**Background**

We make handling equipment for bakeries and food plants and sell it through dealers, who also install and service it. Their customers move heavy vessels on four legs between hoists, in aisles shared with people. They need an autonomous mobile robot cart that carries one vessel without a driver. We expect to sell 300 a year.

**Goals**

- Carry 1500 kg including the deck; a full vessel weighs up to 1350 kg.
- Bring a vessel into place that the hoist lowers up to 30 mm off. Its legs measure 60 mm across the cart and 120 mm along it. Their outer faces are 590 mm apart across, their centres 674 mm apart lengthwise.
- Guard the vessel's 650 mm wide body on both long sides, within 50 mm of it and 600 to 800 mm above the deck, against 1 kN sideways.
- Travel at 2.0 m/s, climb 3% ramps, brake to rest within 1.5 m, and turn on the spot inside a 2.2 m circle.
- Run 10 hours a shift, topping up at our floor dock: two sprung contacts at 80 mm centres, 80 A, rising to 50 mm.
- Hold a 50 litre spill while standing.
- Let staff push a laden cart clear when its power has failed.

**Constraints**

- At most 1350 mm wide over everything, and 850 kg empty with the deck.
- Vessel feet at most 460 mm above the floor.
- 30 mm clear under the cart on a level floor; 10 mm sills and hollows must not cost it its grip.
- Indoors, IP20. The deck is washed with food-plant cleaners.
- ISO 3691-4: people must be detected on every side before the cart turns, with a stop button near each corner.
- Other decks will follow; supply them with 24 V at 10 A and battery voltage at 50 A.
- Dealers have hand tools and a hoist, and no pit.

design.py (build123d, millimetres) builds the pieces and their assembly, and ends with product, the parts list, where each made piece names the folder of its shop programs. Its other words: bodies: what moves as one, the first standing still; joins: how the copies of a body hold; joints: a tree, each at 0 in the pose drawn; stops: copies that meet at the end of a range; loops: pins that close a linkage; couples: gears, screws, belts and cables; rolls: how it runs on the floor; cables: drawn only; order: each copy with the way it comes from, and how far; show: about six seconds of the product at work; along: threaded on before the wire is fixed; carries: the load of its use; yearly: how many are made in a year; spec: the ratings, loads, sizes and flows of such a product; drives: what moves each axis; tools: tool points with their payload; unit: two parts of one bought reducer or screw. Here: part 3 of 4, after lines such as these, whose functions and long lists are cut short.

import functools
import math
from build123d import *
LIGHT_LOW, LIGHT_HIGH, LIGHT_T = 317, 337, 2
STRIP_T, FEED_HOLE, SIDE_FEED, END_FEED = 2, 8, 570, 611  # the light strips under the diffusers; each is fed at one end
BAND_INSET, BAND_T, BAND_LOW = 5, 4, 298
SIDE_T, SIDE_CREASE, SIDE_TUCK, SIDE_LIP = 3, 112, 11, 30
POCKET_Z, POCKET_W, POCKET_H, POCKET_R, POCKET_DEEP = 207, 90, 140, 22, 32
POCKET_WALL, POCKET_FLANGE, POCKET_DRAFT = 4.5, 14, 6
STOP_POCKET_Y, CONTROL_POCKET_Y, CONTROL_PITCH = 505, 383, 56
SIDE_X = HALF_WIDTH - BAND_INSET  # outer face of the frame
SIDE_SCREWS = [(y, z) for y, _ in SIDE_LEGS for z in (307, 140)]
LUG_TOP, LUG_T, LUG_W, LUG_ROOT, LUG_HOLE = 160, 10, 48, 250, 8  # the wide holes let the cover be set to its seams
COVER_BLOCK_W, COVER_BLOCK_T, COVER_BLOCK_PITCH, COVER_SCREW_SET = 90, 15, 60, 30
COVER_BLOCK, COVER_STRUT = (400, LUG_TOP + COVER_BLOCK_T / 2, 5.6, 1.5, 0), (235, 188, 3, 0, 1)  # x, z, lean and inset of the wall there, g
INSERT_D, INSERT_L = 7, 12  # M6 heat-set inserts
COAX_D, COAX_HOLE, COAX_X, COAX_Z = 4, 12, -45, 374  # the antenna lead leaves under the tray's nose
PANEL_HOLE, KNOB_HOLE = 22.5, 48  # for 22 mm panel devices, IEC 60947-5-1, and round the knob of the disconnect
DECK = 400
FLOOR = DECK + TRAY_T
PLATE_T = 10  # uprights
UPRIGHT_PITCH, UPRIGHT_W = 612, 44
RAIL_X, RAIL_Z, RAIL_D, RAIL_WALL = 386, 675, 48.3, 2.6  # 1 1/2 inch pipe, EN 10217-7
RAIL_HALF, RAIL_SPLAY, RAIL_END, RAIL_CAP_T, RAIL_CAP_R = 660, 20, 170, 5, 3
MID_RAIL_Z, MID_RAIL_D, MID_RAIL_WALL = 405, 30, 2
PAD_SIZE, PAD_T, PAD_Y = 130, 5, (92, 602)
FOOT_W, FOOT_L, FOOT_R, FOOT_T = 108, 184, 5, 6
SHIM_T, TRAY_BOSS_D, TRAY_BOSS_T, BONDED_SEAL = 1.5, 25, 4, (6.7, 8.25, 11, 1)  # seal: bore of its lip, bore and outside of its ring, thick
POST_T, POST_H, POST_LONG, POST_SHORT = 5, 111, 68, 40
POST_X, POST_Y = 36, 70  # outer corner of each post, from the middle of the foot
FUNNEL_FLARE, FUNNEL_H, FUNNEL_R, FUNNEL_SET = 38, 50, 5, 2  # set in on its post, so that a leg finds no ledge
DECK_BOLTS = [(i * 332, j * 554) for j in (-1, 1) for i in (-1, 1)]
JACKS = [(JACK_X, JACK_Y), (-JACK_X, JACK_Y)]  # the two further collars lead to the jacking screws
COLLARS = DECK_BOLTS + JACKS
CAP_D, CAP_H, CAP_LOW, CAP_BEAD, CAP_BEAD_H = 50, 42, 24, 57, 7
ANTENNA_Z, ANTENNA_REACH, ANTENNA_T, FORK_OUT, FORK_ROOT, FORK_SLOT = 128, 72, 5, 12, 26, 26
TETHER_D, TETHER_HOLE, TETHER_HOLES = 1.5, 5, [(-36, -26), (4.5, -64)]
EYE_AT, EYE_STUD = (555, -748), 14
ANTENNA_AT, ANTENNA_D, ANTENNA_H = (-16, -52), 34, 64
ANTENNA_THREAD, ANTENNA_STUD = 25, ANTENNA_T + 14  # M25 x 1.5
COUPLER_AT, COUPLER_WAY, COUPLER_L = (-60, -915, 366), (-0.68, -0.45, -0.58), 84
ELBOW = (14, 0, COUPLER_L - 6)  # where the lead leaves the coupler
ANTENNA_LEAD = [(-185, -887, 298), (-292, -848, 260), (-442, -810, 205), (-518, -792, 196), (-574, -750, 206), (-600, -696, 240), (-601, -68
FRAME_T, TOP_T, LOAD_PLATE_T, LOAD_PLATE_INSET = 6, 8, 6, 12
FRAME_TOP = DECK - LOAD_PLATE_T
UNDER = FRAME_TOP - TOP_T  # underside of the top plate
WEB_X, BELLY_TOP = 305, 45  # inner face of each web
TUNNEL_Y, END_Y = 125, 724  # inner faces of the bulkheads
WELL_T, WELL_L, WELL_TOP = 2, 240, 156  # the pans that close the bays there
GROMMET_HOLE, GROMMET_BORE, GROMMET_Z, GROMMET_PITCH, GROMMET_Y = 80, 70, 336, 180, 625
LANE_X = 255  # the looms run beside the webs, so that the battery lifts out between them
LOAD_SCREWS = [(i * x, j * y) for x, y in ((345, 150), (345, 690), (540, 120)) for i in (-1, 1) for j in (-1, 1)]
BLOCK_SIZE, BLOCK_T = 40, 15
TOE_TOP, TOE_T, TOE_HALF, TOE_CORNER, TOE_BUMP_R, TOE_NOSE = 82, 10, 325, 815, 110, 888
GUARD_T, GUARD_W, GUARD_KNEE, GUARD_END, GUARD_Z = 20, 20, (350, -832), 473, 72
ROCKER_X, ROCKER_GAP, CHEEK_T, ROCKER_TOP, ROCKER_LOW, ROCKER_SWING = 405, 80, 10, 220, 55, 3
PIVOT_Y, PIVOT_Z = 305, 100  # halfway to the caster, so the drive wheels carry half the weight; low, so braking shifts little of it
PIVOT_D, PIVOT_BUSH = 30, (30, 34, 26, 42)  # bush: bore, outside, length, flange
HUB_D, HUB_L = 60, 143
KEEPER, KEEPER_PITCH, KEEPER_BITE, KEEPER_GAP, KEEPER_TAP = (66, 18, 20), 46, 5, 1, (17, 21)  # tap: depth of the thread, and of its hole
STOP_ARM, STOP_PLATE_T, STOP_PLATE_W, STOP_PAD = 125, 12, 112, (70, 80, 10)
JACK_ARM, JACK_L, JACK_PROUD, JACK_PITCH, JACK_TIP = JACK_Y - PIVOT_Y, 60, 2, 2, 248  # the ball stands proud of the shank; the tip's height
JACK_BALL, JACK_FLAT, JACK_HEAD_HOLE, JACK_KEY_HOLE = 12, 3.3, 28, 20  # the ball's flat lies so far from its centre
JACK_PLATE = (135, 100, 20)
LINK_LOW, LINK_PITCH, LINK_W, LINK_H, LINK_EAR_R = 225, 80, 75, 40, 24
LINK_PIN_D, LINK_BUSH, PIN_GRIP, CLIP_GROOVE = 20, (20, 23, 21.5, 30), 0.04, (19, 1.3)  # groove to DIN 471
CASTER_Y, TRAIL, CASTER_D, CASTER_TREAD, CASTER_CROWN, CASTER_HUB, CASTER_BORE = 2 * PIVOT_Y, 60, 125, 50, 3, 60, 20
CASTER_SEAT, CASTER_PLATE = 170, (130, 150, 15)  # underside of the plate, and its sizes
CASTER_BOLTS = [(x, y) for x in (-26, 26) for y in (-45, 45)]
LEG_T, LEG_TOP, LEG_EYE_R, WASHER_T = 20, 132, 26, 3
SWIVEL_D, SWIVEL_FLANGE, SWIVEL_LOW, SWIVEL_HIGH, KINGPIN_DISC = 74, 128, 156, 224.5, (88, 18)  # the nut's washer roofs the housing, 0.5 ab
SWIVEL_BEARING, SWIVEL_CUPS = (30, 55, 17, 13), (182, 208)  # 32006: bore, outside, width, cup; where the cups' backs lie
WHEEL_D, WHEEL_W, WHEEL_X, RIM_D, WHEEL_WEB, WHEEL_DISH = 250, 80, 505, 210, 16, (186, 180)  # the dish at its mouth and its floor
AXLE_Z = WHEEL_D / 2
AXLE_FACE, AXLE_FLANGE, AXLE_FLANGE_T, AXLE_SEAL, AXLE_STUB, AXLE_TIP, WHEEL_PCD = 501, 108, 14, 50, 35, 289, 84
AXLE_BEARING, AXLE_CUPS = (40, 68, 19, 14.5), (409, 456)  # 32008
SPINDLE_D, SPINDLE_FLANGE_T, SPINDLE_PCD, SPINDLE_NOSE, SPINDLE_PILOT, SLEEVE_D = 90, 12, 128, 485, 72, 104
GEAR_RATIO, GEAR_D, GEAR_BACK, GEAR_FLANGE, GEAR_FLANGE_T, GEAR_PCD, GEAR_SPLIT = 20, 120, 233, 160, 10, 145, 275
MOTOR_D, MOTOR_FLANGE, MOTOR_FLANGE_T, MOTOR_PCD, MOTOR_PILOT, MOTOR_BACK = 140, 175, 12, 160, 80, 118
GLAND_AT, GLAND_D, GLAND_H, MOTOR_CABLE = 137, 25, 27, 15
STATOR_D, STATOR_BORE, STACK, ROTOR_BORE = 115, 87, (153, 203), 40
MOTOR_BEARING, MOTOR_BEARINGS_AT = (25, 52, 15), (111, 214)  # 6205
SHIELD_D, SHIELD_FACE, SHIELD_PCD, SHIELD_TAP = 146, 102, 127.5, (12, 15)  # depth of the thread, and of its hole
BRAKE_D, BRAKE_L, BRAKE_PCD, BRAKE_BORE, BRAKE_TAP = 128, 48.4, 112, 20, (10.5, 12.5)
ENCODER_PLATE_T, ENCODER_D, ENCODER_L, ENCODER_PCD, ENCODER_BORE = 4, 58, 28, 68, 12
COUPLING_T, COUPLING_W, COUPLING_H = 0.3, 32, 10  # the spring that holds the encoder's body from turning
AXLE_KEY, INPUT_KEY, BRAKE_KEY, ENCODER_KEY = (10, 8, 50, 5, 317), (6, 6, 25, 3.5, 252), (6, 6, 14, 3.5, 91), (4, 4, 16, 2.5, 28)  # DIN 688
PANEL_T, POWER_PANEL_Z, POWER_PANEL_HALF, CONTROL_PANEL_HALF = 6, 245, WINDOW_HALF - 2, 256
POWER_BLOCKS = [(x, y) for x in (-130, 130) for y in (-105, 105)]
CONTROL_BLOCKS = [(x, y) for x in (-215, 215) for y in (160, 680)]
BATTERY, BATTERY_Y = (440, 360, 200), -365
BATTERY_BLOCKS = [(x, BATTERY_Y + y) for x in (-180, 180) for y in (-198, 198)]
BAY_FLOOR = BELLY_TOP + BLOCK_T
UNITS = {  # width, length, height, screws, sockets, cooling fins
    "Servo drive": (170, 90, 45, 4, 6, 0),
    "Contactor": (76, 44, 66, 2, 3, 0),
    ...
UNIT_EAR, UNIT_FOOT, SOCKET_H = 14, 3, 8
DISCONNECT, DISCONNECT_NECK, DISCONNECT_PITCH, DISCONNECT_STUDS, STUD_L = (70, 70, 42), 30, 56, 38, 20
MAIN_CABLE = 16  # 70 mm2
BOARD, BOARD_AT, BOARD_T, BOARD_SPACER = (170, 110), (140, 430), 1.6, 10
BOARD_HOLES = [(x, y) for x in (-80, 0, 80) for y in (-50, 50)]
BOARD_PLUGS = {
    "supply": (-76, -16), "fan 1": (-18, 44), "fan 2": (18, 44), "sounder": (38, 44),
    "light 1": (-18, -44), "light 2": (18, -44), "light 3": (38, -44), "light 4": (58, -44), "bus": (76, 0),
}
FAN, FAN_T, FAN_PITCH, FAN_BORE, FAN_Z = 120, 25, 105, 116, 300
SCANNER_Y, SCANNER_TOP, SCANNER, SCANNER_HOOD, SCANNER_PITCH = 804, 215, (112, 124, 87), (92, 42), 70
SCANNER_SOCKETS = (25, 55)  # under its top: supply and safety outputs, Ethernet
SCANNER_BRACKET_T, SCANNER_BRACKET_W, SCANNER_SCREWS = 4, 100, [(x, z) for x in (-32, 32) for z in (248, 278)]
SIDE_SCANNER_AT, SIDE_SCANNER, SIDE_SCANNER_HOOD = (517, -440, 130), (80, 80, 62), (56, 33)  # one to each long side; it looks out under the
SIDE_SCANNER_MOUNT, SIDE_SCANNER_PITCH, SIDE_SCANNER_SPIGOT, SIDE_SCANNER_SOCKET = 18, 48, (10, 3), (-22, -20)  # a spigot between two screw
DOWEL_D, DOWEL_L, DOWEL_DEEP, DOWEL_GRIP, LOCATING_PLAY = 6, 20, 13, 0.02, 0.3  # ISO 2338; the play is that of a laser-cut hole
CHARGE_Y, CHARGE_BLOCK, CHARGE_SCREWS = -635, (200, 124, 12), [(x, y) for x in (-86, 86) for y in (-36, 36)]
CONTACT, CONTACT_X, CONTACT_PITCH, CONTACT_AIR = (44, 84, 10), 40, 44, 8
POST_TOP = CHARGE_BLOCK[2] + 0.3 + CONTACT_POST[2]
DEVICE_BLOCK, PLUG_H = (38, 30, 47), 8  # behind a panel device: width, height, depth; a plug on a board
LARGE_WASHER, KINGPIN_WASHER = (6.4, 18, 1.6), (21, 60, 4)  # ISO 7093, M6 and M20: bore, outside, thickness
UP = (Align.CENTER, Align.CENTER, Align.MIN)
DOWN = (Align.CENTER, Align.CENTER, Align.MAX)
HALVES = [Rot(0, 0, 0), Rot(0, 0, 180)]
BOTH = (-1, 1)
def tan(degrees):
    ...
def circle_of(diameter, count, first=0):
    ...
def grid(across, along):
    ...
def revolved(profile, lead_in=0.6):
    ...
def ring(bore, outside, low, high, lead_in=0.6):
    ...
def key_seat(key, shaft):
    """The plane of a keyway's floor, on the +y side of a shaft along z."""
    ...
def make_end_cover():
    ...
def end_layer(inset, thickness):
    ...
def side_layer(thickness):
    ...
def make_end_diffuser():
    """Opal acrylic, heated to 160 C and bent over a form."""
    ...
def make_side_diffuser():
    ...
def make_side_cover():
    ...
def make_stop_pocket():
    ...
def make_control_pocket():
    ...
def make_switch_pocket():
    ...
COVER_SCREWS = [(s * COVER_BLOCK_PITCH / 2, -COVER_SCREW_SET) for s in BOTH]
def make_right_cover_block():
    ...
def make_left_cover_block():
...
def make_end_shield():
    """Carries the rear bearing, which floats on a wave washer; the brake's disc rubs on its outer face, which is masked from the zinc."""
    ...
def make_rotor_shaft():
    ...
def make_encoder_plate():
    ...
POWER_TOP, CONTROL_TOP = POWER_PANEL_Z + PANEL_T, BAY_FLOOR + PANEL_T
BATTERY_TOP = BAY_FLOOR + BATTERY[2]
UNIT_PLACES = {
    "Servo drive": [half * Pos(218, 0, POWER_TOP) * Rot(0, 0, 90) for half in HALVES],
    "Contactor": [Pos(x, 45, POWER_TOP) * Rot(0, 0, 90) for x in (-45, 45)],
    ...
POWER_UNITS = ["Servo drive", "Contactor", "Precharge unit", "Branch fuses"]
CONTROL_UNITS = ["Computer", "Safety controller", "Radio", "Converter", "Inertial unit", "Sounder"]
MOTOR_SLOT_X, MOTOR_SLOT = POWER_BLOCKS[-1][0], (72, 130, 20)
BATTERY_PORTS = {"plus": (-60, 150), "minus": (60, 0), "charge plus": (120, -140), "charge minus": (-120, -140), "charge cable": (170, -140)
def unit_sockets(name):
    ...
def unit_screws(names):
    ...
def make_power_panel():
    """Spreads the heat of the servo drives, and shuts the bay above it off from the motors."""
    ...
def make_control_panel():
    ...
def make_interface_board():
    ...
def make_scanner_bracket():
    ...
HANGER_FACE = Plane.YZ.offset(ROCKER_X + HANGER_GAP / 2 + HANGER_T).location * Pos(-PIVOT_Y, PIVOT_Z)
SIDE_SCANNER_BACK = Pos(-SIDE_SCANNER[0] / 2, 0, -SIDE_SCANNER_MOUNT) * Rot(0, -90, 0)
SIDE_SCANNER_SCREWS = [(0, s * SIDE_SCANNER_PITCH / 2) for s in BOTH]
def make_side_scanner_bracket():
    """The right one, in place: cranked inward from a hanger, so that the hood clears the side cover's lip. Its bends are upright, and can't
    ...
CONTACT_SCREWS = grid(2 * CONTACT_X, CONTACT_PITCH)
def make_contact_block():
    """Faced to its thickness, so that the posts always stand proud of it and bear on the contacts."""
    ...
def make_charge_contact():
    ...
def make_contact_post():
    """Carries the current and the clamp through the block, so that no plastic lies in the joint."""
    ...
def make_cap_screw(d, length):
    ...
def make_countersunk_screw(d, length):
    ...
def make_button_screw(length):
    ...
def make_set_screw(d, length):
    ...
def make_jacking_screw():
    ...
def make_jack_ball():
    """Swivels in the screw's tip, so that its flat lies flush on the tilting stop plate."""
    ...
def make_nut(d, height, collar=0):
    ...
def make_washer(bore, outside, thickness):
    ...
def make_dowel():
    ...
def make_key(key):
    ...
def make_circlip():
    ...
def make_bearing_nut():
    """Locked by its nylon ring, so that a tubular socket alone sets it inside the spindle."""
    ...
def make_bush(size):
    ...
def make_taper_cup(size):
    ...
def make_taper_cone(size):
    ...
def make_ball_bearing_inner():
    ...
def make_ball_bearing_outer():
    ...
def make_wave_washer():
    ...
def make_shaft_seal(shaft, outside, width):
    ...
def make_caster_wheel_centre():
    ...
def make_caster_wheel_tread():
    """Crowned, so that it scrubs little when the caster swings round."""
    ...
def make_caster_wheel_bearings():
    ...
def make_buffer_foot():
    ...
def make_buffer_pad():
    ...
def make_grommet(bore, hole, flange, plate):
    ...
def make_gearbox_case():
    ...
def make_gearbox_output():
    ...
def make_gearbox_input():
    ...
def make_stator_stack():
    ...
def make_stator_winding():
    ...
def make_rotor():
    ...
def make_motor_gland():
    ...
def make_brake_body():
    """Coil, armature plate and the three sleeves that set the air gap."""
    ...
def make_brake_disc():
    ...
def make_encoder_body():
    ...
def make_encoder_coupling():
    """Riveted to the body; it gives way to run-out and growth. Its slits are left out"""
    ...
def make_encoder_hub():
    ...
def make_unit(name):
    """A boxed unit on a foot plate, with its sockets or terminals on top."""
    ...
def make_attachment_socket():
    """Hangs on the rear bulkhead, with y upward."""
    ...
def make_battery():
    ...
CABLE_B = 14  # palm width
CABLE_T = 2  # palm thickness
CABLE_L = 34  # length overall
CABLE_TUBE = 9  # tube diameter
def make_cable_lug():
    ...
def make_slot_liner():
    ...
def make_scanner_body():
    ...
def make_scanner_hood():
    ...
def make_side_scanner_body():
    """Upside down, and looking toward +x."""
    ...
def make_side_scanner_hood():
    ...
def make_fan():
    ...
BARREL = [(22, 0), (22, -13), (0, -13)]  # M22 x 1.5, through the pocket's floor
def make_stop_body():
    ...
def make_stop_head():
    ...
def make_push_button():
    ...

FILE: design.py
def make_panel_socket(collar, sleeve, sleeves):
    """Each kind has its own collar and insert, and takes only its own plug."""
    with BuildPart() as socket:
        add(revolved([(0, 12), (collar - 4, 12), (collar - 4, 16), (collar, 16), (collar, 4), (30, 4), (30, 0), *BARREL]))
        with Locations(*[(x, y, 12) for x, y in sleeves]):
            Hole(sleeve / 2, 8)
    return socket.part


def switch_spindle():
    """The disconnect's spindle, with the cam that keeps it in the housing."""
    return revolved([(d, z - FRAME_T) for d, z in [(0, 0), (12, 0), (12, -10), (24, -10), (24, -16), (0, -16)]], 0)


def make_disconnect_knob():
    with BuildPart() as knob:
        add(revolved([(0, 14), (40, 14), (KNOB_HOLE - 4, 0.5), (DISCONNECT_NECK, 0.5), (DISCONNECT_NECK, -FRAME_T), (0, -FRAME_T)]))
        add(switch_spindle())
        with Locations((0, 0, 14)):
            Box(10, 38, 18, align=UP)
        with Locations(Pos(0, 10, 24) * Rot(0, 90, 0)):
            Cylinder(3.5, 10, mode=Mode.SUBTRACT)  # for a padlock
    return knob.part


STUDS = [(-DISCONNECT[0] / 2, s * DISCONNECT_STUDS / 2, -FRAME_T - DISCONNECT[2] / 2) for s in BOTH]


def make_disconnect_contacts():
    with BuildPart() as body:
        with BuildSketch(Plane.XY.offset(-FRAME_T)):
            RectangleRounded(*DISCONNECT[:2], 6)
        extrude(amount=-DISCONNECT[2])
        add(switch_spindle(), mode=Mode.SUBTRACT)
        with Locations(*[Pos(stud) * Rot(0, -90, 0) for stud in STUDS]):  # M10, in insulating boots
            Cylinder(11, STUD_L, align=UP)
        with Locations(*[(x, y, -FRAME_T) for x, y in DISCONNECT_SCREWS]):
            Hole(5 / 2, 12)  # M5
    return body.part


def make_contact_housing():
    """Screws on a panel device's barrel from behind, and carries its terminals."""
    width, height, deep = DEVICE_BLOCK
    with BuildPart() as block:
        with Locations((0, 0, -POCKET_WALL)):
            Cylinder(14.5, 10, align=DOWN)
            with Locations((0, 0, -10)):
                Box(width, height, deep - POCKET_WALL - 10, align=DOWN)
            Hole(22 / 2, 12)
    return block.part


def make_antenna():
    with BuildPart() as antenna:
        Cone(ANTENNA_D / 2, ANTENNA_D / 2 - 1, ANTENNA_H, align=UP)
        fillet(antenna.edges().group_by(Axis.Z)[-1], 5)
        Cylinder(ANTENNA_THREAD / 2, ANTENNA_STUD, align=DOWN)
    return antenna.part


def make_coax_coupler():
    """An N plug, an adapter and an elbow plug, screwed together along z; it is undone to lift the deck off."""
    with BuildPart() as coupler:
        add(revolved([(0, 0), (12, 0), (12, 6), (17, 6), (17, 44), (20, 44), (20, 47), (15, 47), (15, 56), (19, 56), (19, 72), (13, 72), (13, COUPLER_L), (0, COUPLER_L)]))
        for start in (13, 57):
            with BuildSketch(Plane.XY.offset(start)):
                RegularPolygon(11.5, 6)
            extrude(amount=14)
        with Locations(Pos(ELBOW) * Rot(0, 90, 0)):
            Cylinder(4, ELBOW[0], align=DOWN)
    return coupler.part


# Where each copy stands. Copies of a kind are listed half by half and corner by corner: right front, right rear, left rear, left front.


def each(places, moves):
    return [place * move for place in places for move in (moves if isinstance(moves, list) else [moves])]


def at(points, z=0):
    return [Pos(x, y, z) for x, y in points]


def up(z):
    return Pos(0, 0, z)


def outboard(x):
    """A plate's plane along the vehicle, facing the right side."""
    return Plane.YZ.offset(x).location


def forward(distance):
    """A plate's plane across the vehicle, facing the front."""
    return Plane.XZ.offset(distance).location


OVER = Rot(180, 0, 0)
FACES = [Pos(), OVER]
HANDS = [Pos(), Rot(0, 180, 0)]
PLACES = {}

BEAMS = each(HALVES, [Pos(ROCKER_X, 0) * turn for turn in HALVES[::-1]])  # each with its caster toward +y
PIVOTS = each(HALVES, [Pos(ROCKER_X, s * PIVOT_Y, PIVOT_Z) * outboard(0) for s in BOTH])
HANGERS = each(PIVOTS, [up(KEEPER_AT), up(-KEEPER_AT)])
STOP_PLACES = [(0, PIVOT_Y + s * STOP_ARM) for s in BOTH]
SWITCH = HALVES[1] * outboard(SIDE_X - POCKET_DEEP - POCKET_WALL - 1.5) * Pos(CONTROL_POCKET_Y, POCKET_Z)
PLACES |= {
    "Top plate": [up(UNDER)],
    "Web": each(HALVES, outboard(WEB_X)),
    "Tunnel bulkhead": each(HALVES, forward(TUNNEL_Y)),
    "End bulkhead": each(HALVES, forward(END_Y)),
    "Belly": [up(BELLY_TOP - FRAME_T)],
    "Rear belly": [HALVES[1] * up(BELLY_TOP - FRAME_T)],
    "Wheel well": each(HALVES, at([(WEB_X, s * (END_Y - WELL_L / 2)) for s in BOTH])),
    "Toe plate": each(HALVES, up(TOE_TOP - TOE_T)),
    "Caster guard": each(each(HALVES, up(GUARD_Z)), HANDS),
    "Side rail": each(HALVES, outboard(SIDE_X - FRAME_T)),
    "End band": HALVES,
    "Outrigger": each(HALVES, [forward(s * y) for s in (1, -1) for _, y in STOP_PLACES]),
    "Stop pad": each(BEAMS, at(STOP_PLACES, OUTRIGGER_LOW - STOP_PAD[2])),
    "Hanger": HANGERS,
    "Deck boss": at(DECK_BOLTS, UNDER),
    "Jack plate": each([up(OUTRIGGER_LOW + JACK_PLATE[2] / 2)], HANDS),
    "Cover lug": each(each(HALVES, up(LUG_TOP - LUG_T / 2)), HANDS),
    "Switch plate": [SWITCH],
    "Mounting block": at(sorted(POWER_BLOCKS, key=lambda p: p[1]), POWER_PANEL_Z - BLOCK_T) + at(BATTERY_BLOCKS + CONTROL_BLOCKS, BELLY_TOP),
    "Load plate": [up(FRAME_TOP)],
    "Load plate screw": at(LOAD_SCREWS, DECK),
}

KEEPERS = each(HANGERS, Pos(0, -PIN_FLAT) * Rot(90, 0, 0))
CHEEKS = [outboard(-ROCKER_GAP / 2 - CHEEK_T), outboard(ROCKER_GAP / 2)]
LINKS = each(HALVES, Pos(ROCKER_X, 0, LINK_LOW) * outboard(0))
LINK_EYES = each(LINKS, at([(0, 0), (0, LINK_PITCH)]))
PLACES |= {
    "Drive cheek": each(BEAMS[1:3], CHEEKS),
    "Idler cheek": each(BEAMS[0::3], CHEEKS),
    "Pivot hub": PIVOTS,
    "Stop plate": each(BEAMS, Pos(0, PIVOT_Y, ROCKER_TOP)),
    "Caster plate": each(BEAMS, Pos(0, CASTER_Y, CASTER_SEAT)),
    "Pivot bush": each(each(PIVOTS, FACES), up(HUB_L / 2)),
    "Pivot pin": PIVOTS,
    "Keeper": KEEPERS,
    "Keeper bolt": each(KEEPERS, at(KEEPER_SCREWS, KEEPER[2])),
    "Buffer foot": each(BEAMS, at(STOP_PLACES, ROCKER_TOP + STOP_PLATE_T)),
    "Link": LINKS,
    "Link bush": each(each(LINK_EYES, FACES), up(LINK_W / 2)),
    "Link pin": each(LINK_EYES, up(CHEEK_OUT - ROCKER_X)),
    "Circlip": each(LINK_EYES, up(CHEEK_OUT - ROCKER_X + CLIP_AT + 0.05)),
    "Jacking screw": at(JACKS, JACK_TIP + JACK_PROUD + JACK_L),
    "Jack ball": at(JACKS, JACK_TIP + JACK_FLAT),
}
PLACES["Buffer pad"] = PLACES["Buffer foot"]

CASTERS = [Pos((beam * Pos(0, CASTER_Y)).position) for beam in BEAMS]
CASTER_AXLES = each(CASTERS, Pos(0, -TRAIL, CASTER_D / 2) * outboard(0))
AXLE_ENDS = each(CASTER_AXLES, FACES)
PLACES |= {
    "Swivel housing": CASTERS,
    "Caster screw": each(CASTERS, at(CASTER_BOLTS, CASTER_PLATE_TOP)),
    "Swivel seal": each(CASTERS, up(SWIVEL_LOW)),
    "Kingpin": CASTERS,
    "Kingpin washer": each(CASTERS, up(KINGPIN_NUT)),
    "Kingpin nut": each(CASTERS, up(KINGPIN_NUT + KINGPIN_WASHER[2])),
    "Caster leg": each(CASTERS, outboard(0)),
    "Caster axle": CASTER_AXLES,
    "Caster washer": each(AXLE_ENDS, up(CASTER_SPAN)),
    "Caster nut": each(AXLE_ENDS, up(CASTER_SPAN + WASHER_T)),
}
PLACES |= dict.fromkeys(["Swivel cup", "Swivel cone"], each(CASTERS, [up(SWIVEL_CUPS[0]) * OVER, up(SWIVEL_CUPS[1])]))
PLACES |= dict.fromkeys(["Caster wheel centre", "Caster wheel tread", "Caster wheel bearings"], each(AXLE_ENDS, up(CASTER_SPAN - CASTER_HUB / 2)))

DRIVES = each(HALVES, up(AXLE_Z) * outboard(0))
PLACES |= dict.fromkeys(["Wheel hub", "Tyre", "Axle", "Spindle housing", "Gearbox case", "Gearbox output", "Gearbox input", "Motor housing", "Stator stack", "Rotor", "Rotor shaft", "End shield",
                         "Brake body", "Brake disc", "Encoder body", "Encoder coupling", "Encoder hub"], DRIVES)
PLACES |= {name: each(DRIVES, key_seat(*seat).location) for name, seat in ROTOR_KEYS.items()}
PLACES |= dict.fromkeys(["Axle cup", "Axle cone"], each(DRIVES, [up(AXLE_CUPS[0]) * OVER, up(AXLE_CUPS[1])]))
PLACES |= dict.fromkeys(["Motor bearing inner", "Motor bearing outer"], each(DRIVES, [up(z) for z in MOTOR_BEARINGS_AT]))
PLACES |= {
    "Spindle sleeve": each(DRIVES, up(ROCKER_X)),
    "Wheel screw": each(DRIVES, at(circle_of(WHEEL_PCD, 6), AXLE_FACE + WHEEL_WEB)),
    "Axle seal": each(DRIVES, up(SPINDLE_NOSE) * OVER),
    "Axle nut": each(DRIVES, up(AXLE_NUT)),
    "Axle key": each(DRIVES, key_seat(AXLE_KEY, AXLE_STUB).location),
    "Spindle screw": each(DRIVES, each(at(SPINDLE_SCREWS, GEAR_FACE), OVER)),
    "Gearbox screw": each(DRIVES, each(at(GEARBOX_SCREWS, GEAR_FACE - GEAR_FLANGE_T), OVER)),
    "Motor screw": each(DRIVES, each(at(circle_of(MOTOR_PCD, 4, 45), GEAR_BACK - MOTOR_FLANGE_T), OVER)),
    "Stator winding": each(DRIVES, [up(STACK[0]) * OVER, up(STACK[1])]),
    "Motor gland": each(DRIVES, Pos(0, MOTOR_D / 2, GLAND_AT) * Rot(-90, 0, 0)),
    "Wave washer": each(DRIVES, up(SPRING_SEAT)),
    "Shield screw": each(DRIVES, each(at(SHIELD_SCREWS, SHIELD_FACE), OVER)),
    "Encoder plate": each(DRIVES, up(COUPLING_FOOT)),
    "Brake screw": each(DRIVES, each(at(BRAKE_SCREWS, COUPLING_FOOT), OVER)),
    "Encoder set screw": each(DRIVES, Pos(0, -ENCODER_BORE / 2 - 5, ENCODER_COLLAR) * Rot(90, 0, 0)),
    "Encoder screw": each(DRIVES, each(at(circle_of(ENCODER_PCD, 2), COUPLING_FOOT - COUPLING_T), OVER)),
}

FANS = each(HALVES, forward(END_Y) * Pos(GROMMET_PITCH, FAN_Z) * OVER)
SCANNERS = each(HALVES, Pos(0, -SCANNER_Y, SCANNER_TOP))
SIDE_SCANNERS, HANGER_FACES = each(HALVES, Pos(SIDE_SCANNER_AT)), each(HALVES, HANGER_FACE)
CHARGE_FACE = Pos(0, CHARGE_Y, BELLY_TOP)
PLACES |= UNIT_PLACES | {
    "Grommet": each(HALVES, [forward(TUNNEL_Y) * Pos(k * LANE_X, GROMMET_Z) for k in (-1, 0, 1)] + [forward(END_Y) * Pos(-GROMMET_PITCH, GROMMET_Z)]
                    + [outboard(WEB_X) * Pos(y, GROMMET_Z) for y in WEB_GROMMETS]),
    "Coax grommet": each(HALVES, coax_port().location * up(-BAND_T)),
    "Fan": FANS,
    "Fan screw": each(FANS, at(grid(FAN_PITCH, FAN_PITCH), FAN_T)),
    "Scanner bracket": HALVES,
    "Bracket screw": each(each(HALVES, forward(END_Y + FRAME_T + SCANNER_BRACKET_T)), at(SCANNER_SCREWS)),
    "Scanner body": SCANNERS,
    "Scanner hood": SCANNERS,
    "Scanner screw": each(SCANNERS, at(grid(SCANNER_PITCH, SCANNER_PITCH), SCANNER_BRACKET_T)),
    "Side scanner bracket": HALVES,
    "Bracket dowel": each(HANGER_FACES, Pos(*SIDE_BRACKET_DOWEL, -DOWEL_DEEP)),
    "Side bracket screw with thread lock": each(HANGER_FACES, at(SIDE_BRACKET_SCREWS, SCANNER_BRACKET_T)),
    "Side scanner body": SIDE_SCANNERS,
    "Side scanner hood": SIDE_SCANNERS,
    "Side scanner screw with thread lock": each(each(SIDE_SCANNERS, SIDE_SCANNER_BACK), at(SIDE_SCANNER_SCREWS, SCANNER_BRACKET_T)),
    "Contact block": [CHARGE_FACE],
    "Block washer": each([CHARGE_FACE], at(CHARGE_SCREWS, CHARGE_BLOCK[2])),
    "Block screw": each([CHARGE_FACE], at(CHARGE_SCREWS, CHARGE_BLOCK[2] + LARGE_WASHER[2])),
    "Charge contact": each([CHARGE_FACE * OVER], at([(s * CONTACT_X, 0) for s in BOTH])),
    "Contact screw": each([CHARGE_FACE * OVER], at(CONTACT_SCREWS, CONTACT[2])),
    "Contact post": each([CHARGE_FACE], at(CONTACT_SCREWS)),
    "Cable lug": [CHARGE_FACE * half * Pos(CONTACT_X, s * CONTACT_PITCH / 2, POST_TOP) for half, s in zip(HALVES, BOTH)],
    "Contact nut": [CHARGE_FACE * Pos(x, y, POST_TOP + CABLE_T * (y < 0)) for x, y in CONTACT_SCREWS],
    "Slot liner": each(HALVES, Pos(MOTOR_SLOT_X, 0, POWER_PANEL_Z)),
    "Power panel": [up(POWER_PANEL_Z)],
    "Control panel": [up(BAY_FLOOR)],
    "Battery": [Pos(0, BATTERY_Y, BAY_FLOOR)],
    "Panel screw": at(POWER_BLOCKS, POWER_TOP) + at(BATTERY_BLOCKS + CONTROL_BLOCKS, CONTROL_TOP),
    "Power unit screw": unit_screws(POWER_UNITS),
    "Control unit screw": unit_screws(CONTROL_UNITS),
    "Fuse screw": unit_screws(["Fuse holder"]),
    "Socket screw": unit_screws(["Attachment socket"]),
    "Disconnect knob": [SWITCH],
    "Disconnect contacts": [SWITCH],
    "Disconnect screw": each([SWITCH], at(DISCONNECT_SCREWS)),
    "Interface board": [Pos(*BOARD_AT, CONTROL_TOP + BOARD_SPACER)],
    "Board spacer": each([Pos(BOARD_AT)], at(BOARD_HOLES, CONTROL_TOP)),
    "Board screw": each([Pos(BOARD_AT)], at(BOARD_HOLES, CONTROL_TOP + BOARD_SPACER + BOARD_T)),
}

SIDES = each(HALVES, outboard(SIDE_X))
COVER_BLOCKS, COVER_STRUTS = (each(HALVES, [Pos(s * x, -END_Y - FRAME_T - gap, z) for s in (1, -1)]) for x, z, _, _, gap in (COVER_BLOCK, COVER_STRUT))
COVER_FIXINGS = each(COVER_BLOCKS, each(at(COVER_SCREWS, -COVER_BLOCK_T / 2), OVER))
STOP_POCKETS, CONTROL_POCKETS = (each(SIDES, at([(s * y, POCKET_Z) for s in BOTH])) for y in (STOP_POCKET_Y, CONTROL_POCKET_Y))
UPPER_HOLES, LOWER_HOLES = (each(CONTROL_POCKETS[:3], Pos(0, s * CONTROL_PITCH / 2, -POCKET_DEEP)) for s in (1, -1))
PLACES |= dict.fromkeys(["Stop body", "Stop head", "Stop contacts"], each(STOP_POCKETS, up(-POCKET_DEEP)))
SOCKET_KINDS = ["Charge", "Pendant", "Service"]
PLACES |= {f"{kind} {part}": [hole] for kind, hole in zip(SOCKET_KINDS, UPPER_HOLES) for part in ("socket", "shell")}
PLACES |= dict.fromkeys(["Push button", "Button contacts"], LOWER_HOLES)
PLACES |= {
    "End cover": HALVES,
    "Right cover block": COVER_BLOCKS[0::2],
    "Left cover block": COVER_BLOCKS[1::2],
    "Right cover strut": COVER_STRUTS[0::2],
    "Left cover strut": COVER_STRUTS[1::2],
    "Cover insert": COVER_FIXINGS,
    "Cover washer": each(COVER_FIXINGS, up(LUG_T)),
    "End cover screw": each(COVER_FIXINGS, up(LUG_T + LARGE_WASHER[2])),
    "End light strip": each(HALVES, up(LIGHT_LOW)),
    "Side light strip": each(SIDES, Pos(0, LIGHT_Z)),
    "End diffuser": each(HALVES, up(LIGHT_LOW)),
    "Side diffuser": each(SIDES, Pos(0, LIGHT_Z, STRIP_T)),
    "Side cover": HALVES,
    "Side cover screw": each(SIDES, at(SIDE_SCREWS, SIDE_T)),
    "Stop pocket": STOP_POCKETS,
    "Control pocket": CONTROL_POCKETS[:3],
    "Switch pocket": CONTROL_POCKETS[3:],
}

TRAY, FOOT_TOP = each(HALVES, up(FLOOR)), FLOOR + SHIM_T + FOOT_T
SEALS = at(LOCATOR_BOLTS, FOOT_TOP) + at([EYE_AT], FLOOR)
RAIL_ENDS = each(TRAY, [Pos(RAIL_X, 0, RAIL_Z) * Rot(90 * s, 0, 0) * up(RAIL_HALF) * Rot(0, RAIL_SPLAY, 0) for s in BOTH])
POSTS = [(Pos(x + math.copysign(POST_X, x), y + j * POST_Y, FOOT_TOP), x > 0, j > 0) for x, y in LOCATORS for j in BOTH]  # corner, right, rear
COUPLER_ACROSS = Vector(COUPLER_WAY).cross(Vector(ANTENNA_LEAD[0]) - Vector(COUPLER_AT))
COUPLER = Plane(COUPLER_AT, x_dir=COUPLER_ACROSS.cross(Vector(COUPLER_WAY)), z_dir=COUPLER_WAY)
BRACKETS = each(TRAY, Pos(-UPRIGHT_X, -UPRIGHT_PITCH - PLATE_T / 2, ANTENNA_Z) * HANDS[1])

PLACES |= {
    "Tray floor": [up(DECK)],
    "End rim": TRAY,
    "Side rim": each(TRAY, outboard(UPRIGHT_X)),
    "Upright": each(TRAY, [forward(k * UPRIGHT_PITCH) for k in (1, 0, -1)]),
    "Middle rib": [up(FLOOR) * forward(0)],
    "End rib": TRAY,
    "Top rail": each(TRAY, Pos(RAIL_X, 0, RAIL_Z) * forward(-RAIL_HALF)),
    "Rail end": RAIL_ENDS,
    "Rail cap": each(RAIL_ENDS, up(RAIL_END)),
    "Middle rail": each(TRAY, [Pos(UPRIGHT_X - UPRIGHT_W / 2, 0, MID_RAIL_Z) * Rot(-90 * s, 0, 0) * up(PLATE_T / 2) for s in BOTH]),
    "Fin": each(TRAY, outboard(0)),
    "Tray pad": each(TRAY, at([(0, y) for y in PAD_Y])),
    "Bolt collar": at(COLLARS, FLOOR),
    "Deck screw": at(DECK_BOLTS, FLOOR),
    "Bolt cap": at(COLLARS, FLOOR + CAP_LOW),
    "Locator gasket": at(LOCATORS, FLOOR),
    "Locator shim": at(LOCATORS, FLOOR),
    "Locator foot": at(LOCATORS, FLOOR + SHIM_T),
    "Locator post": [corner * up(POST_H / 2) * Rot(0 if rear else 180, 0 if right else 180, 0) for corner, right, rear in POSTS],
    "Right funnel": [corner * HALVES[not rear] * Pos(-FUNNEL_SET, -FUNNEL_SET, POST_H) for corner, right, rear in POSTS if right == rear],
    "Left funnel": [corner * HALVES[not rear] * Pos(FUNNEL_SET, -FUNNEL_SET, POST_H) for corner, right, rear in POSTS if right != rear],
    "Tray boss": at(LOCATOR_BOLTS, DECK - TRAY_BOSS_T),
    "Bonded seal ring": SEALS,
    "Bonded seal lip": SEALS,
    "Locator bolt": each(SEALS[:-1], up(BONDED_SEAL[3])),
    "Eye bolt": each(SEALS[-1:], up(BONDED_SEAL[3])),
    "Eye nut": [Pos(*EYE_AT, DECK) * OVER],
    "Antenna bracket": BRACKETS,
    "Antenna": each(BRACKETS, Pos(ANTENNA_AT) * OVER),
    "Antenna nut": each(BRACKETS, Pos(*ANTENNA_AT, ANTENNA_T)),
    "Coax coupler": each(HALVES, COUPLER.location),
}


def placed(name, piece):
    return [place * piece for place in PLACES[name]]


# Names of copies, for the lists that follow

SIDE_NAMES, END_NAMES, CORNER_NAMES = ["right", "left"], ["front", "rear"], ["right front", "right rear", "left rear", "left front"]


def some(k, count, *names):
    """The k-th of so many equal shares of each kind."""
    return [f"{name}-{n + 1}" for name in names for n in range(len(PLACES[name])) if n * count // len(PLACES[name]) == k]


def every(*names):
    return some(0, 1, *names)


def place_of(copy):
    name, number = copy.rsplit("-", 1)
    return PLACES[name][int(number) - 1]


def listed(vector):
    return [round(value, 3) + 0.0 for value in Vector(vector)]


def point(copy, x=0, y=0, z=0):
    return listed((place_of(copy) * Pos(x, y, z)).position)


def way(copy, x=0, y=0, z=1):
    return listed((place_of(copy) * Pos(x, y, z)).position - place_of(copy).position)


def joined(how, copies, hosts):
    """Each copy with the host whose share it belongs to."""
    copies, hosts = (every(names) if isinstance(names, str) else names for names in (copies, hosts))
    return [[copy, hosts[k * len(hosts) // len(copies)], how] for k, copy in enumerate(copies)]


def put(copies, *moves):
    """Steps that bring these copies in. The moves lead from a copy's place outward, in its own frame; a number is a move along its z."""
    steps = {}
    for copy in copies:
        path = [way(copy, *(move if isinstance(move, tuple) else (0, 0, move))) for move in moves]
        steps.setdefault(str(path), {"put": [], **({"path": path} if path else {})})["put"].append(copy)
    return list(steps.values())


def fit(k, count, *rows):
    """Steps for the k-th share; a row has the names that go in together, and their moves."""
    return [step for names, *moves in rows for step in put(some(k, count, *names.split(", ")), *moves)]


def built(name, steps, like, *moves):
    """A group that is built on the bench, and goes in as the copy named would."""
    return [{"group": name, "steps": steps}, {**put([like], *moves)[0], "put": [f"@{name}"]}]


# Cables. The looms run high in the bays, and each cable has its own slot in the grommets that it passes.

SLOTS, TAKEN = [(0, 0), *circle_of(24, 6), *circle_of(46, 12)], []
TUNNEL_WALL, END_WALL, WEB_WALL = (d + FRAME_T / 2 for d in (TUNNEL_Y, END_Y, WEB_X))
FRONT_LEFT, FRONT_MIDDLE, FRONT_RIGHT, REAR_LEFT, REAR_MIDDLE, REAR_RIGHT = [(k * LANE_X, s * TUNNEL_WALL, "y") for s in BOTH for k in (-1, 0, 1)]
THROUGH_TUNNEL, LEFT_LANE, RIGHT_LANE = [REAR_MIDDLE, FRONT_MIDDLE], [REAR_LEFT, FRONT_LEFT], [REAR_RIGHT, FRONT_RIGHT]
PAST_BATTERY = BATTERY_Y - BATTERY[1] / 2 - 20
TO_END = [[*LEFT_LANE, (-LANE_X, PAST_BATTERY, "y"), (-GROMMET_PITCH, -END_WALL, "y")], [(GROMMET_PITCH, END_WALL, "y")]]
TO_FAN = [[*RIGHT_LANE, (LANE_X, PAST_BATTERY, "y")], []]
WEB_GATES = [(i * WEB_WALL, j * GROMMET_Y, "x") for i, j in ((1, -1), (1, 1), (-1, 1), (-1, -1))]
TO_CORNER = [[*lane, gate] for lane, gate in zip((RIGHT_LANE, [], [], LEFT_LANE), WEB_GATES)]
SWITCH_GATE = (-WEB_WALL, -PIVOT_Y, "x")


def rounded(body, corners, radius):
    """Points and headings along straight runs whose corners are bent to this radius."""
    corners = [Vector(c) for c in corners]
    legs = [b - a for a, b in zip(corners, corners[1:])]
    cuts = [0, *[radius * tan(a.get_angle(b) / 2) for a, b in zip(legs, legs[1:])], 0]
    room = [min(1, leg.length / (cuts[k] + cuts[k + 1] + 2)) for k, leg in enumerate(legs)]
    marks = [(corners[0], legs[0])]
    for k in range(1, len(legs)):
        cut = cuts[k] * min(room[k - 1], room[k])
        if cut > 0.5:
            marks += [(corners[k] - legs[k - 1].normalized() * cut, legs[k - 1]), (corners[k] + legs[k].normalized() * cut, legs[k])]
    return [[body, listed(mark), listed(leg.normalized())] for mark, leg in [*marks, (corners[-1], legs[-1])]]


def cable(d, colour, start, end, gates=(), level=0, moving=None, slot=None):
    """From one terminal to another. An end lists its points from the terminal outward; where z is None it has risen to the loom."""
    u, v = slot or next(free for free in SLOTS if all(math.dist(free, other) > (d + size) / 2 for gate, other, size in TAKEN if gate in gates))
    TAKEN.extend((gate, (u, v), d) for gate in gates)
    level = GROMMET_Z + v if gates else level
    start, end = ([(x, y, max(level, lead[0][2] + 4.4 * d) if z is None else z) for x, y, z in lead] for lead in (start, end))
    corners = list(start)
    for x, y, along in gates:
        middle, normal = (Vector(x + u, y, level), Vector(0, 1)) if along == "y" else (Vector(x, y + u, level), Vector(1, 0))
        side = math.copysign(12 + 3 * d, normal.dot(Vector(corners[-1]) - middle))
        corners += [middle + normal * side, middle - normal * side]
    lead = rounded(*moving, 4 * d) if moving else []
    return {"d": d, "finish": f"{colour} rubber", "through": lead + rounded("frame", corners + end[::-1], 4 * d)}


def rising(x, y, z):
    return [(x, y, z), (x, y, None)]


def terminal(name, k, copy=1):
    return rising(*point(f"{name}-{copy}", *unit_sockets(name)[k], UNITS[name][2] + SOCKET_H))


def battery(port):
    return rising(*point("Battery-1", *BATTERY_PORTS[port], BATTERY[2] + SOCKET_H))


def board(plug):
    return rising(*point("Interface board-1", *BOARD_PLUGS[plug], BOARD_T + PLUG_H))


def device(copy, drop):
    """The terminals of a panel device, reached from the nearer end of the vehicle."""
    x, y, z = point(copy, z=15 - DEVICE_BLOCK[2])
    return [(x, y + math.copysign(DEVICE_BLOCK[0] / 2, y), z), (x, math.copysign(drop, y), z), (x, math.copysign(drop, y), None)]


def lug(stud, x, y):
    """A main cable lies flat on its stud, and leaves it this way."""
    u, v, z = stud[0]
    return [(u, v, z + MAIN_CABLE / 2), (u + x, v + y, z + MAIN_CABLE / 2)]


def disconnect(k, out):
    x, y, z = STUDS[k]
    return [point("Disconnect contacts-1", x - STUD_L, y, z), *rising(*point("Disconnect contacts-1", x - STUD_L - out, y, z))]


def attachment(k):
    x, y, z = point("Attachment socket-1", *unit_sockets("Attachment socket")[k], UNITS["Attachment socket"][2] + SOCKET_H)
    return [(x, y, z), (x, y - 60, z)]


def half_turned(h, points):
    return [(x, y, z) if h == 0 else (-x, -y, z) for x, y, z in points]


def on_motor(h, start, y):
    """A lead that runs along the top of a motor and up through the power panel; it swings with the rocker."""
    x, z = start[0], AXLE_Z + 88
    return (f"{SIDE_NAMES[h]} drive rocker", half_turned(h, [start, (x, 0, z), (MOTOR_SLOT_X - 18, y, z), (MOTOR_SLOT_X - 18, y, POWER_TOP + 45)]))


def power_cables():
    line, switched = terminal("Contactor", 0), terminal("Contactor", 0, 2)
    cables = [
        cable(MAIN_CABLE, "red", lug(battery("plus"), 0, -25), lug(terminal("Fuse holder", 0), 0, 25)),
        cable(MAIN_CABLE, "red", lug(terminal("Fuse holder", 1), -50, 0), disconnect(0, 72), [SWITCH_GATE], slot=(0, -23)),
        cable(MAIN_CABLE, "red", disconnect(1, 52), lug(line, -30, -30), [SWITCH_GATE, FRONT_LEFT], slot=(0, 23)),
        cable(MAIN_CABLE, "red", lug(terminal("Contactor", 2), 20, 0), lug(terminal("Contactor", 2, 2), -20, 0)),
        cable(4, "red", terminal("Branch fuses", 2), terminal("Precharge unit", 0)),
        cable(4, "red", terminal("Precharge unit", 2), switched),
        cable(4, "black", terminal("Precharge unit", 1), terminal("Safety controller", 2), [REAR_MIDDLE]),
        cable(10, "red", line, terminal("Branch fuses", 3)),
        cable(6, "red", terminal("Branch fuses", 0), terminal("Converter", 0), [REAR_MIDDLE]),
        cable(6, "black", battery("minus"), terminal("Converter", 1), THROUGH_TUNNEL[::-1]),
        cable(8, "red", terminal("Branch fuses", 1), attachment(0), [REAR_MIDDLE]),
        cable(8, "black", battery("minus"), attachment(1), THROUGH_TUNNEL[::-1]),
        cable(12, "orange", battery("charge cable"), device("Charge shell-1", 585), [WEB_GATES[0]]),
    ]
    for end, colour, port in (("Cable lug-1", "red", "charge plus"), ("Cable lug-2", "black", "charge minus")):
        mouth, bend = (point(end, CABLE_L - CABLE_B / 2 + more, 0, CABLE_TUBE / 2) for more in (0, 80))
        cables.append(cable(10, colour, [mouth, *rising(*bend)], battery(port), level=BATTERY_TOP + 55))
    return cables


def drive_cables(h):
    drive, to_rear = functools.partial(terminal, "Servo drive", copy=h + 1), [(REAR_RIGHT, REAR_LEFT)[h]]
    rocker, riser = on_motor(h, (BRAKE_BACK + 20, 0, AXLE_Z + BRAKE_D / 2), -45)
    gland = point(f"Motor gland-{h + 1}", z=GLAND_H)
    landing = half_turned(h, [(MOTOR_SLOT_X + 25, -45, POWER_TOP + 70), (MOTOR_SLOT_X + 25, -45, POWER_TOP + 35), (MOTOR_SLOT_X + 25, 20, POWER_TOP + 35), (MOTOR_SLOT_X + 25, 20, None)])
    return [
        cable(10, "red", terminal("Contactor", 0, 2), drive(0), level=GROMMET_Z + 20 + 10 * h),
        cable(10, "black", battery("minus"), drive(4), [FRONT_MIDDLE]),
        {"d": MOTOR_CABLE, "finish": "orange rubber", "through": [[rocker, gland, [0, 0, 1]], [rocker, [*gland[:2], drive(5)[0][2]], [0, 0, 1]], ["frame", list(drive(5)[0]), [0, 0, -1]]]},
        {"d": 6, "finish": "green rubber", "through": rounded(*on_motor(h, (ENCODER_BACK + 11, 0, AXLE_Z + ENCODER_D / 2 + 10), -20), 24) + [["frame", list(drive(1)[0]), [0, 0, -1]]]},
        cable(4, "black", landing, terminal("Safety controller", 16 + h), to_rear, moving=(rocker, riser)),
        cable(6, "yellow", drive(2), terminal("Safety controller", 3 + h), to_rear),
        cable(5, "purple", drive(3), terminal("Computer", 2 + h), to_rear),
        cable(4, "black", terminal("Contactor", 1, h + 1), terminal("Safety controller", 18 + h), [REAR_MIDDLE]),
    ]


def control_cables():
    pairs = [(terminal("Converter", 2), terminal("Computer", 0)), (terminal("Converter", 3), terminal("Safety controller", 0)), (terminal("Converter", 4), terminal("Radio", 0)),
             (terminal("Converter", 5), board("supply")), (terminal("Converter", 6), attachment(2)), (terminal("Computer", 1), terminal("Radio", 1)),
             (terminal("Computer", 4), terminal("Inertial unit", 0)), (terminal("Computer", 5), board("bus")), (terminal("Radio", 2), terminal("Safety controller", 1)),
             (terminal("Safety controller", 15), attachment(3)), (board("sounder"), terminal("Sounder", 0))]
    return [cable(6, "grey", a, b, level=CONTROL_TOP + 140 + 7 * k) for k, (a, b) in enumerate(pairs)] + [cable(5, "purple", terminal("Computer", 6), battery("data"), THROUGH_TUNNEL)]


def corner_cables(c):
    feed = HALVES[c // 2] * (outboard(SIDE_X) * Pos(SIDE_FEED, LIGHT_Z) if c % 2 else end_feed().location)
    cables = [
        cable(5, "yellow", terminal("Safety controller", 7 + c), device(f"Stop contacts-{c + 1}", 605), TO_CORNER[c]),
        cable(4, "white", board(f"light {c + 1}"), [listed((feed * up(z)).position) for z in (0, -40)], TO_CORNER[c]),
    ]
    if c < 3:
        cables.append(cable(5, "grey", terminal("Safety controller", 11 + c), device(f"Button contacts-{c + 1}", 640), TO_CORNER[c]))
    if c in (1, 2):
        cables.append(cable(6, "grey", terminal("Radio", 3) if c == 2 else terminal("Safety controller", 14), device(f"{SOCKET_KINDS[c]} shell-1", 585), TO_CORNER[c]))
    return cables


def end_cables(h):
    port, plug = coax_port(), -SCANNER[0] / 2 - SOCKET_H
    coupler, body = COUPLER.from_local_coords, f"{END_NAMES[h]} coupler"
    inside = [coupler((0, 0, 0)), coupler((0, 0, -14)), port.from_local_coords((0, 0, -50))]
    outside = [coupler(ELBOW), coupler(Vector(ELBOW) + (20, 0, 0)), *ANTENNA_LEAD, point("Antenna-1", z=-ANTENNA_STUD - 25), point("Antenna-1", z=-ANTENNA_STUD)]
    fan = [(GROMMET_PITCH - FAN / 2, -END_Y + FAN_T / 2, FAN_Z + 40), (GROMMET_PITCH - FAN / 2 - 50, -END_Y + FAN_T / 2, FAN_Z + 40), (GROMMET_PITCH - FAN / 2 - 50, -END_Y + 90, None)]
    safety, data = ([(plug, -SCANNER_Y, SCANNER_TOP - z), *rising(plug - 45 - z, -SCANNER_Y, SCANNER_TOP - z)] for z in SCANNER_SOCKETS)
    aerial = cable(COAX_D, "black", terminal("Radio", 4 + h), half_turned(h, inside), TO_END[h])
    lead = {"d": COAX_D, "finish": "black rubber", "through": rounded("frame", half_turned(h, outside), 300)}
    aerial["through"][-1][0] = lead["through"][0][0] = body
    return [
        cable(7, "yellow", terminal("Safety controller", 5 + h), half_turned(h, safety), TO_END[h]),
        cable(6, "blue", terminal("Computer", 7 + h), half_turned(h, data), TO_END[h]),
        cable(4, "black", board(f"fan {h + 1}"), half_turned(h, fan), TO_FAN[h], level=GROMMET_Z),
        aerial,
        lead,
    ]


def side_scanner_cable(h):
    return cable(7, "yellow", terminal("Safety controller", 20 + h), rising(*point(f"Side scanner body-{h + 1}", *SIDE_SCANNER_SOCKET, SOCKET_H)), TO_CORNER[2 * h])


def tether(h):
    """A wire from the root of the fork, over it and in a loop to the antenna's stud."""
    (x, y), top, out = TETHER_HOLES[0], -TETHER_D, FORK_OUT + 6
    stud = (ANTENNA_AT[0] + ANTENNA_THREAD / 2, ANTENNA_AT[1], ANTENNA_STUD - 3)
    loop = [(x, y, ANTENNA_T), (x, y, top - 5), (x + 12, y + 6, top), (out, y + 2, top), (out + 4, y - 6, 65), (out, stud[1], 65), (out, *stud[1:]), stud]
    return {"d": TETHER_D, "finish": "stainless steel", "through": rounded("frame", [point(f"Antenna bracket-{h + 1}", *corner) for corner in loop], 10)}


CABLES = [*power_cables(), *drive_cables(0), *drive_cables(1), *control_cables(), *[one for c in range(4) for one in corner_cables(c)], *end_cables(0), *end_cables(1), tether(0), tether(1),
          side_scanner_cable(0), side_scanner_cable(1)]


if __name__ == "__main__":
    assembly = Compound(children=[
        *placed("Top plate", make_top_plate()),  # Top plate
        *placed("Web", make_web()),  # Web
        *placed("Tunnel bulkhead", make_tunnel_bulkhead()),  # Tunnel bulkhead
        *placed("End bulkhead", make_end_bulkhead()),  # End bulkhead
        *placed("Belly", make_belly()),  # Belly
        *placed("Rear belly", make_rear_belly()),  # Rear belly
        *placed("Wheel well", make_wheel_well()),  # Wheel well
        *placed("Toe plate", make_toe_plate()),  # Toe plate
        *placed("Caster guard", make_caster_guard()),  # Caster guard
        *placed("Side rail", make_side_rail()),  # Side rail
        *placed("End band", make_end_band()),  # End band
        *placed("Outrigger", make_outrigger()),  # Outrigger
        *placed("Stop pad", make_stop_pad()),  # Stop pad
        *placed("Hanger", make_hanger()),  # Hanger
        *placed("Deck boss", make_deck_boss()),  # Deck boss
        *placed("Jack plate", make_jack_plate()),  # Jack plate
        *placed("Cover lug", make_cover_lug()),  # Cover lug
        *placed("Switch plate", make_switch_plate()),  # Switch plate
        *placed("Mounting block", make_mounting_block()),  # Mounting block
        *placed("Load plate", make_load_plate()),  # Load plate
        *placed("Load plate screw", make_countersunk_screw(6, 16)),  # Load plate screw
        *placed("Drive cheek", make_drive_cheek()),  # Drive cheek
        *placed("Idler cheek", make_idler_cheek()),  # Idler cheek
        *placed("Pivot hub", make_pivot_hub()),  # Pivot hub
        *placed("Spindle sleeve", make_spindle_sleeve()),  # Spindle sleeve
        *placed("Stop plate", make_stop_plate()),  # Stop plate
        *placed("Caster plate", make_caster_plate()),  # Caster plate
        *placed("Pivot bush", make_bush(PIVOT_BUSH)),  # Pivot bush
        *placed("Pivot pin", make_pivot_pin()),  # Pivot pin
        *placed("Keeper", make_keeper()),  # Keeper
        *placed("Keeper bolt", make_cap_screw(6, 35)),  # Keeper bolt
        *placed("Buffer foot", make_buffer_foot()),  # Buffer foot
        *placed("Buffer pad", make_buffer_pad()),  # Buffer pad
        *placed("Link", make_link()),  # Link
        *placed("Link bush", make_bush(LINK_BUSH)),  # Link bush
        *placed("Link pin", make_link_pin()),  # Link pin
        *placed("Circlip", make_circlip()),  # Circlip
        *placed("Jacking screw", make_jacking_screw()),  # Jacking screw
        *placed("Jack ball", make_jack_ball()),  # Jack ball
        *placed("Swivel housing", make_swivel_housing()),  # Swivel housing
        *placed("Caster screw", make_cap_screw(10, 30)),  # Caster screw
        *placed("Swivel cup", make_taper_cup(SWIVEL_BEARING)),  # Swivel cup
        *placed("Swivel cone", make_taper_cone(SWIVEL_BEARING)),  # Swivel cone
        *placed("Swivel seal", make_shaft_seal(40, 55, 7)),  # Swivel seal
        *placed("Kingpin", make_kingpin()),  # Kingpin
        *placed("Kingpin washer", make_washer(*KINGPIN_WASHER)),  # Kingpin washer
        *placed("Kingpin nut", make_nut(20, 18, 6)),  # Kingpin nut
        *placed("Caster leg", make_caster_leg()),  # Caster leg
        *placed("Caster axle", make_caster_axle()),  # Caster axle
        *placed("Caster wheel centre", make_caster_wheel_centre()),  # Caster wheel centre
        *placed("Caster wheel tread", make_caster_wheel_tread()),  # Caster wheel tread
        *placed("Caster wheel bearings", make_caster_wheel_bearings()),  # Caster wheel bearings
        *placed("Caster washer", make_washer(17, 30, WASHER_T)),  # Caster washer
        *placed("Caster nut", make_nut(16, 14.8, 4.8)),  # Caster nut
        *placed("Wheel hub", make_wheel_hub()),  # Wheel hub
        *placed("Tyre", make_tyre()),  # Tyre
        *placed("Wheel screw", make_cap_screw(10, 30)),  # Wheel screw
        *placed("Axle", make_axle()),  # Axle
        *placed("Axle cup", make_taper_cup(AXLE_BEARING)),  # Axle cup
        *placed("Axle cone", make_taper_cone(AXLE_BEARING)),  # Axle cone
        *placed("Axle seal", make_shaft_seal(AXLE_SEAL, SPINDLE_PILOT, 8)),  # Axle seal
        *placed("Axle nut", make_bearing_nut()),  # Axle nut
        *placed("Axle key", make_key(AXLE_KEY)),  # Axle key
        *placed("Spindle housing", make_spindle_housing()),  # Spindle housing
        *placed("Spindle screw", make_countersunk_screw(10, 25)),  # Spindle screw
        *placed("Gearbox case", make_gearbox_case()),  # Gearbox case
        *placed("Gearbox output", make_gearbox_output()),  # Gearbox output
        *placed("Gearbox input", make_gearbox_input()),  # Gearbox input
        *placed("Gearbox screw", make_cap_screw(8, 20)),  # Gearbox screw
        *placed("Motor housing", make_motor_housing()),  # Motor housing
        *placed("Motor screw", make_cap_screw(8, 25)),  # Motor screw
        *placed("Motor gland", make_motor_gland()),  # Motor gland
        *placed("Stator stack", make_stator_stack()),  # Stator stack
        *placed("Stator winding", make_stator_winding()),  # Stator winding
        *placed("Rotor", make_rotor()),  # Rotor
        *placed("Rotor shaft", make_rotor_shaft()),  # Rotor shaft
        *placed("Input key", make_key(INPUT_KEY)),  # Input key
        *placed("Motor bearing inner", make_ball_bearing_inner()),  # Motor bearing inner
        *placed("Motor bearing outer", make_ball_bearing_outer()),  # Motor bearing outer
        *placed("Wave washer", make_wave_washer()),  # Wave washer
        *placed("End shield", make_end_shield()),  # End shield
        *placed("Shield screw", make_countersunk_screw(5, 25)),  # Shield screw
        *placed("Brake key", make_key(BRAKE_KEY)),  # Brake key
        *placed("Brake disc", make_brake_disc()),  # Brake disc
        *placed("Brake body", make_brake_body()),  # Brake body
        *placed("Brake screw", make_cap_screw(6, 60)),  # Brake screw
        *placed("Encoder plate", make_encoder_plate()),  # Encoder plate
        *placed("Encoder key", make_key(ENCODER_KEY)),  # Encoder key
        *placed("Encoder body", make_encoder_body()),  # Encoder body
        *placed("Encoder coupling", make_encoder_coupling()),  # Encoder coupling
        *placed("Encoder hub", make_encoder_hub()),  # Encoder hub
        *placed("Encoder set screw", make_set_screw(4, 5)),  # Encoder set screw
        *placed("Encoder screw", make_cap_screw(3, 4)),  # Encoder screw
        *placed("Grommet", make_grommet(GROMMET_BORE, GROMMET_HOLE, GROMMET_HOLE + 10, FRAME_T)),  # Grommet
        *placed("Coax grommet", make_grommet(COAX_D + 0.5, COAX_HOLE, COAX_HOLE + 1.5, BAND_T)),  # Coax grommet
        *placed("Fan", make_fan()),  # Fan
        *placed("Fan screw", make_cap_screw(4, 30)),  # Fan screw
        *placed("Scanner bracket", make_scanner_bracket()),  # Scanner bracket
        *placed("Bracket screw", make_cap_screw(6, 12)),  # Bracket screw
        *placed("Scanner body", make_scanner_body()),  # Scanner body
        *placed("Scanner hood", make_scanner_hood()),  # Scanner hood
        *placed("Scanner screw", make_cap_screw(5, 12)),  # Scanner screw
        *placed("Side scanner bracket", make_side_scanner_bracket()),  # Side scanner bracket
        *placed("Bracket dowel", make_dowel()),  # Bracket dowel
        *placed("Side bracket screw with thread lock", make_cap_screw(6, 12)),  # Side bracket screw with thread lock
        *placed("Side scanner body", make_side_scanner_body()),  # Side scanner body
        *placed("Side scanner hood", make_side_scanner_hood()),  # Side scanner hood
        *placed("Side scanner screw with thread lock", make_cap_screw(5, 12)),  # Side scanner screw with thread lock
        *placed("Contact block", make_contact_block()),  # Contact block
        *placed("Block washer", make_washer(*LARGE_WASHER)),  # Block washer
        *placed("Block screw", make_button_screw(20)),  # Block screw
        *placed("Charge contact", make_charge_contact()),  # Charge contact
        *placed("Contact post", make_contact_post()),  # Contact post
        *placed("Cable lug", make_cable_lug()),  # Cable lug
        *placed("Contact screw", make_countersunk_screw(8, 50)),  # Contact screw
        *placed("Contact nut", make_nut(8, 6.8, 2.4)),  # Contact nut
        *placed("Slot liner", make_slot_liner()),  # Slot liner
        *placed("Power panel", make_power_panel()),  # Power panel
        *placed("Control panel", make_control_panel()),  # Control panel
        *placed("Battery", make_battery()),  # Battery
        *placed("Panel screw", make_cap_screw(8, 20)),  # Panel screw
        *placed("Servo drive", make_unit("Servo drive")),  # Servo drive
        *placed("Contactor", make_unit("Contactor")),  # Contactor
        *placed("Precharge unit", make_unit("Precharge unit")),  # Precharge unit
        *placed("Fuse holder", make_unit("Fuse holder")),  # Fuse holder
        *placed("Branch fuses", make_unit("Branch fuses")),  # Branch fuses
        *placed("Computer", make_unit("Computer")),  # Computer
        *placed("Safety controller", make_unit("Safety controller")),  # Safety controller
        *placed("Radio", make_unit("Radio")),  # Radio
        *placed("Converter", make_unit("Converter")),  # Converter
        *placed("Inertial unit", make_unit("Inertial unit")),  # Inertial unit
        *placed("Sounder", make_unit("Sounder")),  # Sounder
        *placed("Attachment socket", make_attachment_socket()),  # Attachment socket
        *placed("Power unit screw", make_cap_screw(4, 10)),  # Power unit screw

        *placed("Control unit screw", make_cap_screw(4, 10)),  # Control unit screw
        *placed("Fuse screw", make_cap_screw(4, 10)),  # Fuse screw
        *placed("Socket screw", make_cap_screw(4, 10)),  # Socket screw
        *placed("Interface board", make_interface_board()),  # Interface board
        *placed("Board spacer", make_washer(3.2, 6, BOARD_SPACER)),  # Board spacer
        *placed("Board screw", make_cap_screw(3, 16)),  # Board screw
        *placed("End cover", make_end_cover()),  # End cover
        *placed("Right cover block", make_right_cover_block()),  # Right cover block
        *placed("Left cover block", make_left_cover_block()),  # Left cover block
        *placed("Right cover strut", make_right_cover_strut()),  # Right cover strut
        *placed("Left cover strut", make_left_cover_strut()),  # Left cover strut
        *placed("Cover washer", make_washer(*LARGE_WASHER)),  # Cover washer
        *placed("Cover insert", ring(6, INSERT_D, -INSERT_L, 0, 0)),  # Cover insert
        *placed("End cover screw", make_cap_screw(6, 20)),  # End cover screw
        *placed("End light strip", end_layer(BAND_INSET, STRIP_T)),  # End light strip
        *placed("Side light strip", side_layer(STRIP_T)),  # Side light strip
        *placed("End diffuser", make_end_diffuser()),  # End diffuser
        *placed("Side diffuser", make_side_diffuser()),  # Side diffuser
        *placed("Side cover", make_side_cover()),  # Side cover
        *placed("Side cover screw", make_button_screw(10)),  # Side cover screw
        *placed("Stop pocket", make_stop_pocket()),  # Stop pocket
        *placed("Control pocket", make_control_pocket()),  # Control pocket
        *placed("Switch pocket", make_switch_pocket()),  # Switch pocket
        *placed("Stop body", make_stop_body()),  # Stop body
        *placed("Stop head", make_stop_head()),  # Stop head
        *placed("Stop contacts", make_contact_housing()),  # Stop contacts
        *placed("Charge socket", make_panel_socket(26, 4, circle_of(11, 3))),  # Charge socket
        *placed("Charge shell", make_contact_housing()),  # Charge shell
        *placed("Pendant socket", make_panel_socket(20, 1.2, circle_of(10, 8))),  # Pendant socket
        *placed("Pendant shell", make_contact_housing()),  # Pendant shell
        *placed("Service socket", make_panel_socket(15, 1.2, circle_of(5, 4, 45))),  # Service socket
        *placed("Service shell", make_contact_housing()),  # Service shell
        *placed("Push button", make_push_button()),  # Push button
        *placed("Button contacts", make_contact_housing()),  # Button contacts
        *placed("Disconnect knob", make_disconnect_knob()),  # Disconnect knob
        *placed("Disconnect contacts", make_disconnect_contacts()),  # Disconnect contacts
        *placed("Disconnect screw", make_countersunk_screw(5, 16)),  # Disconnect screw
        *placed("Tray floor", make_tray_floor()),  # Tray floor
        *placed("End rim", make_end_rim()),  # End rim
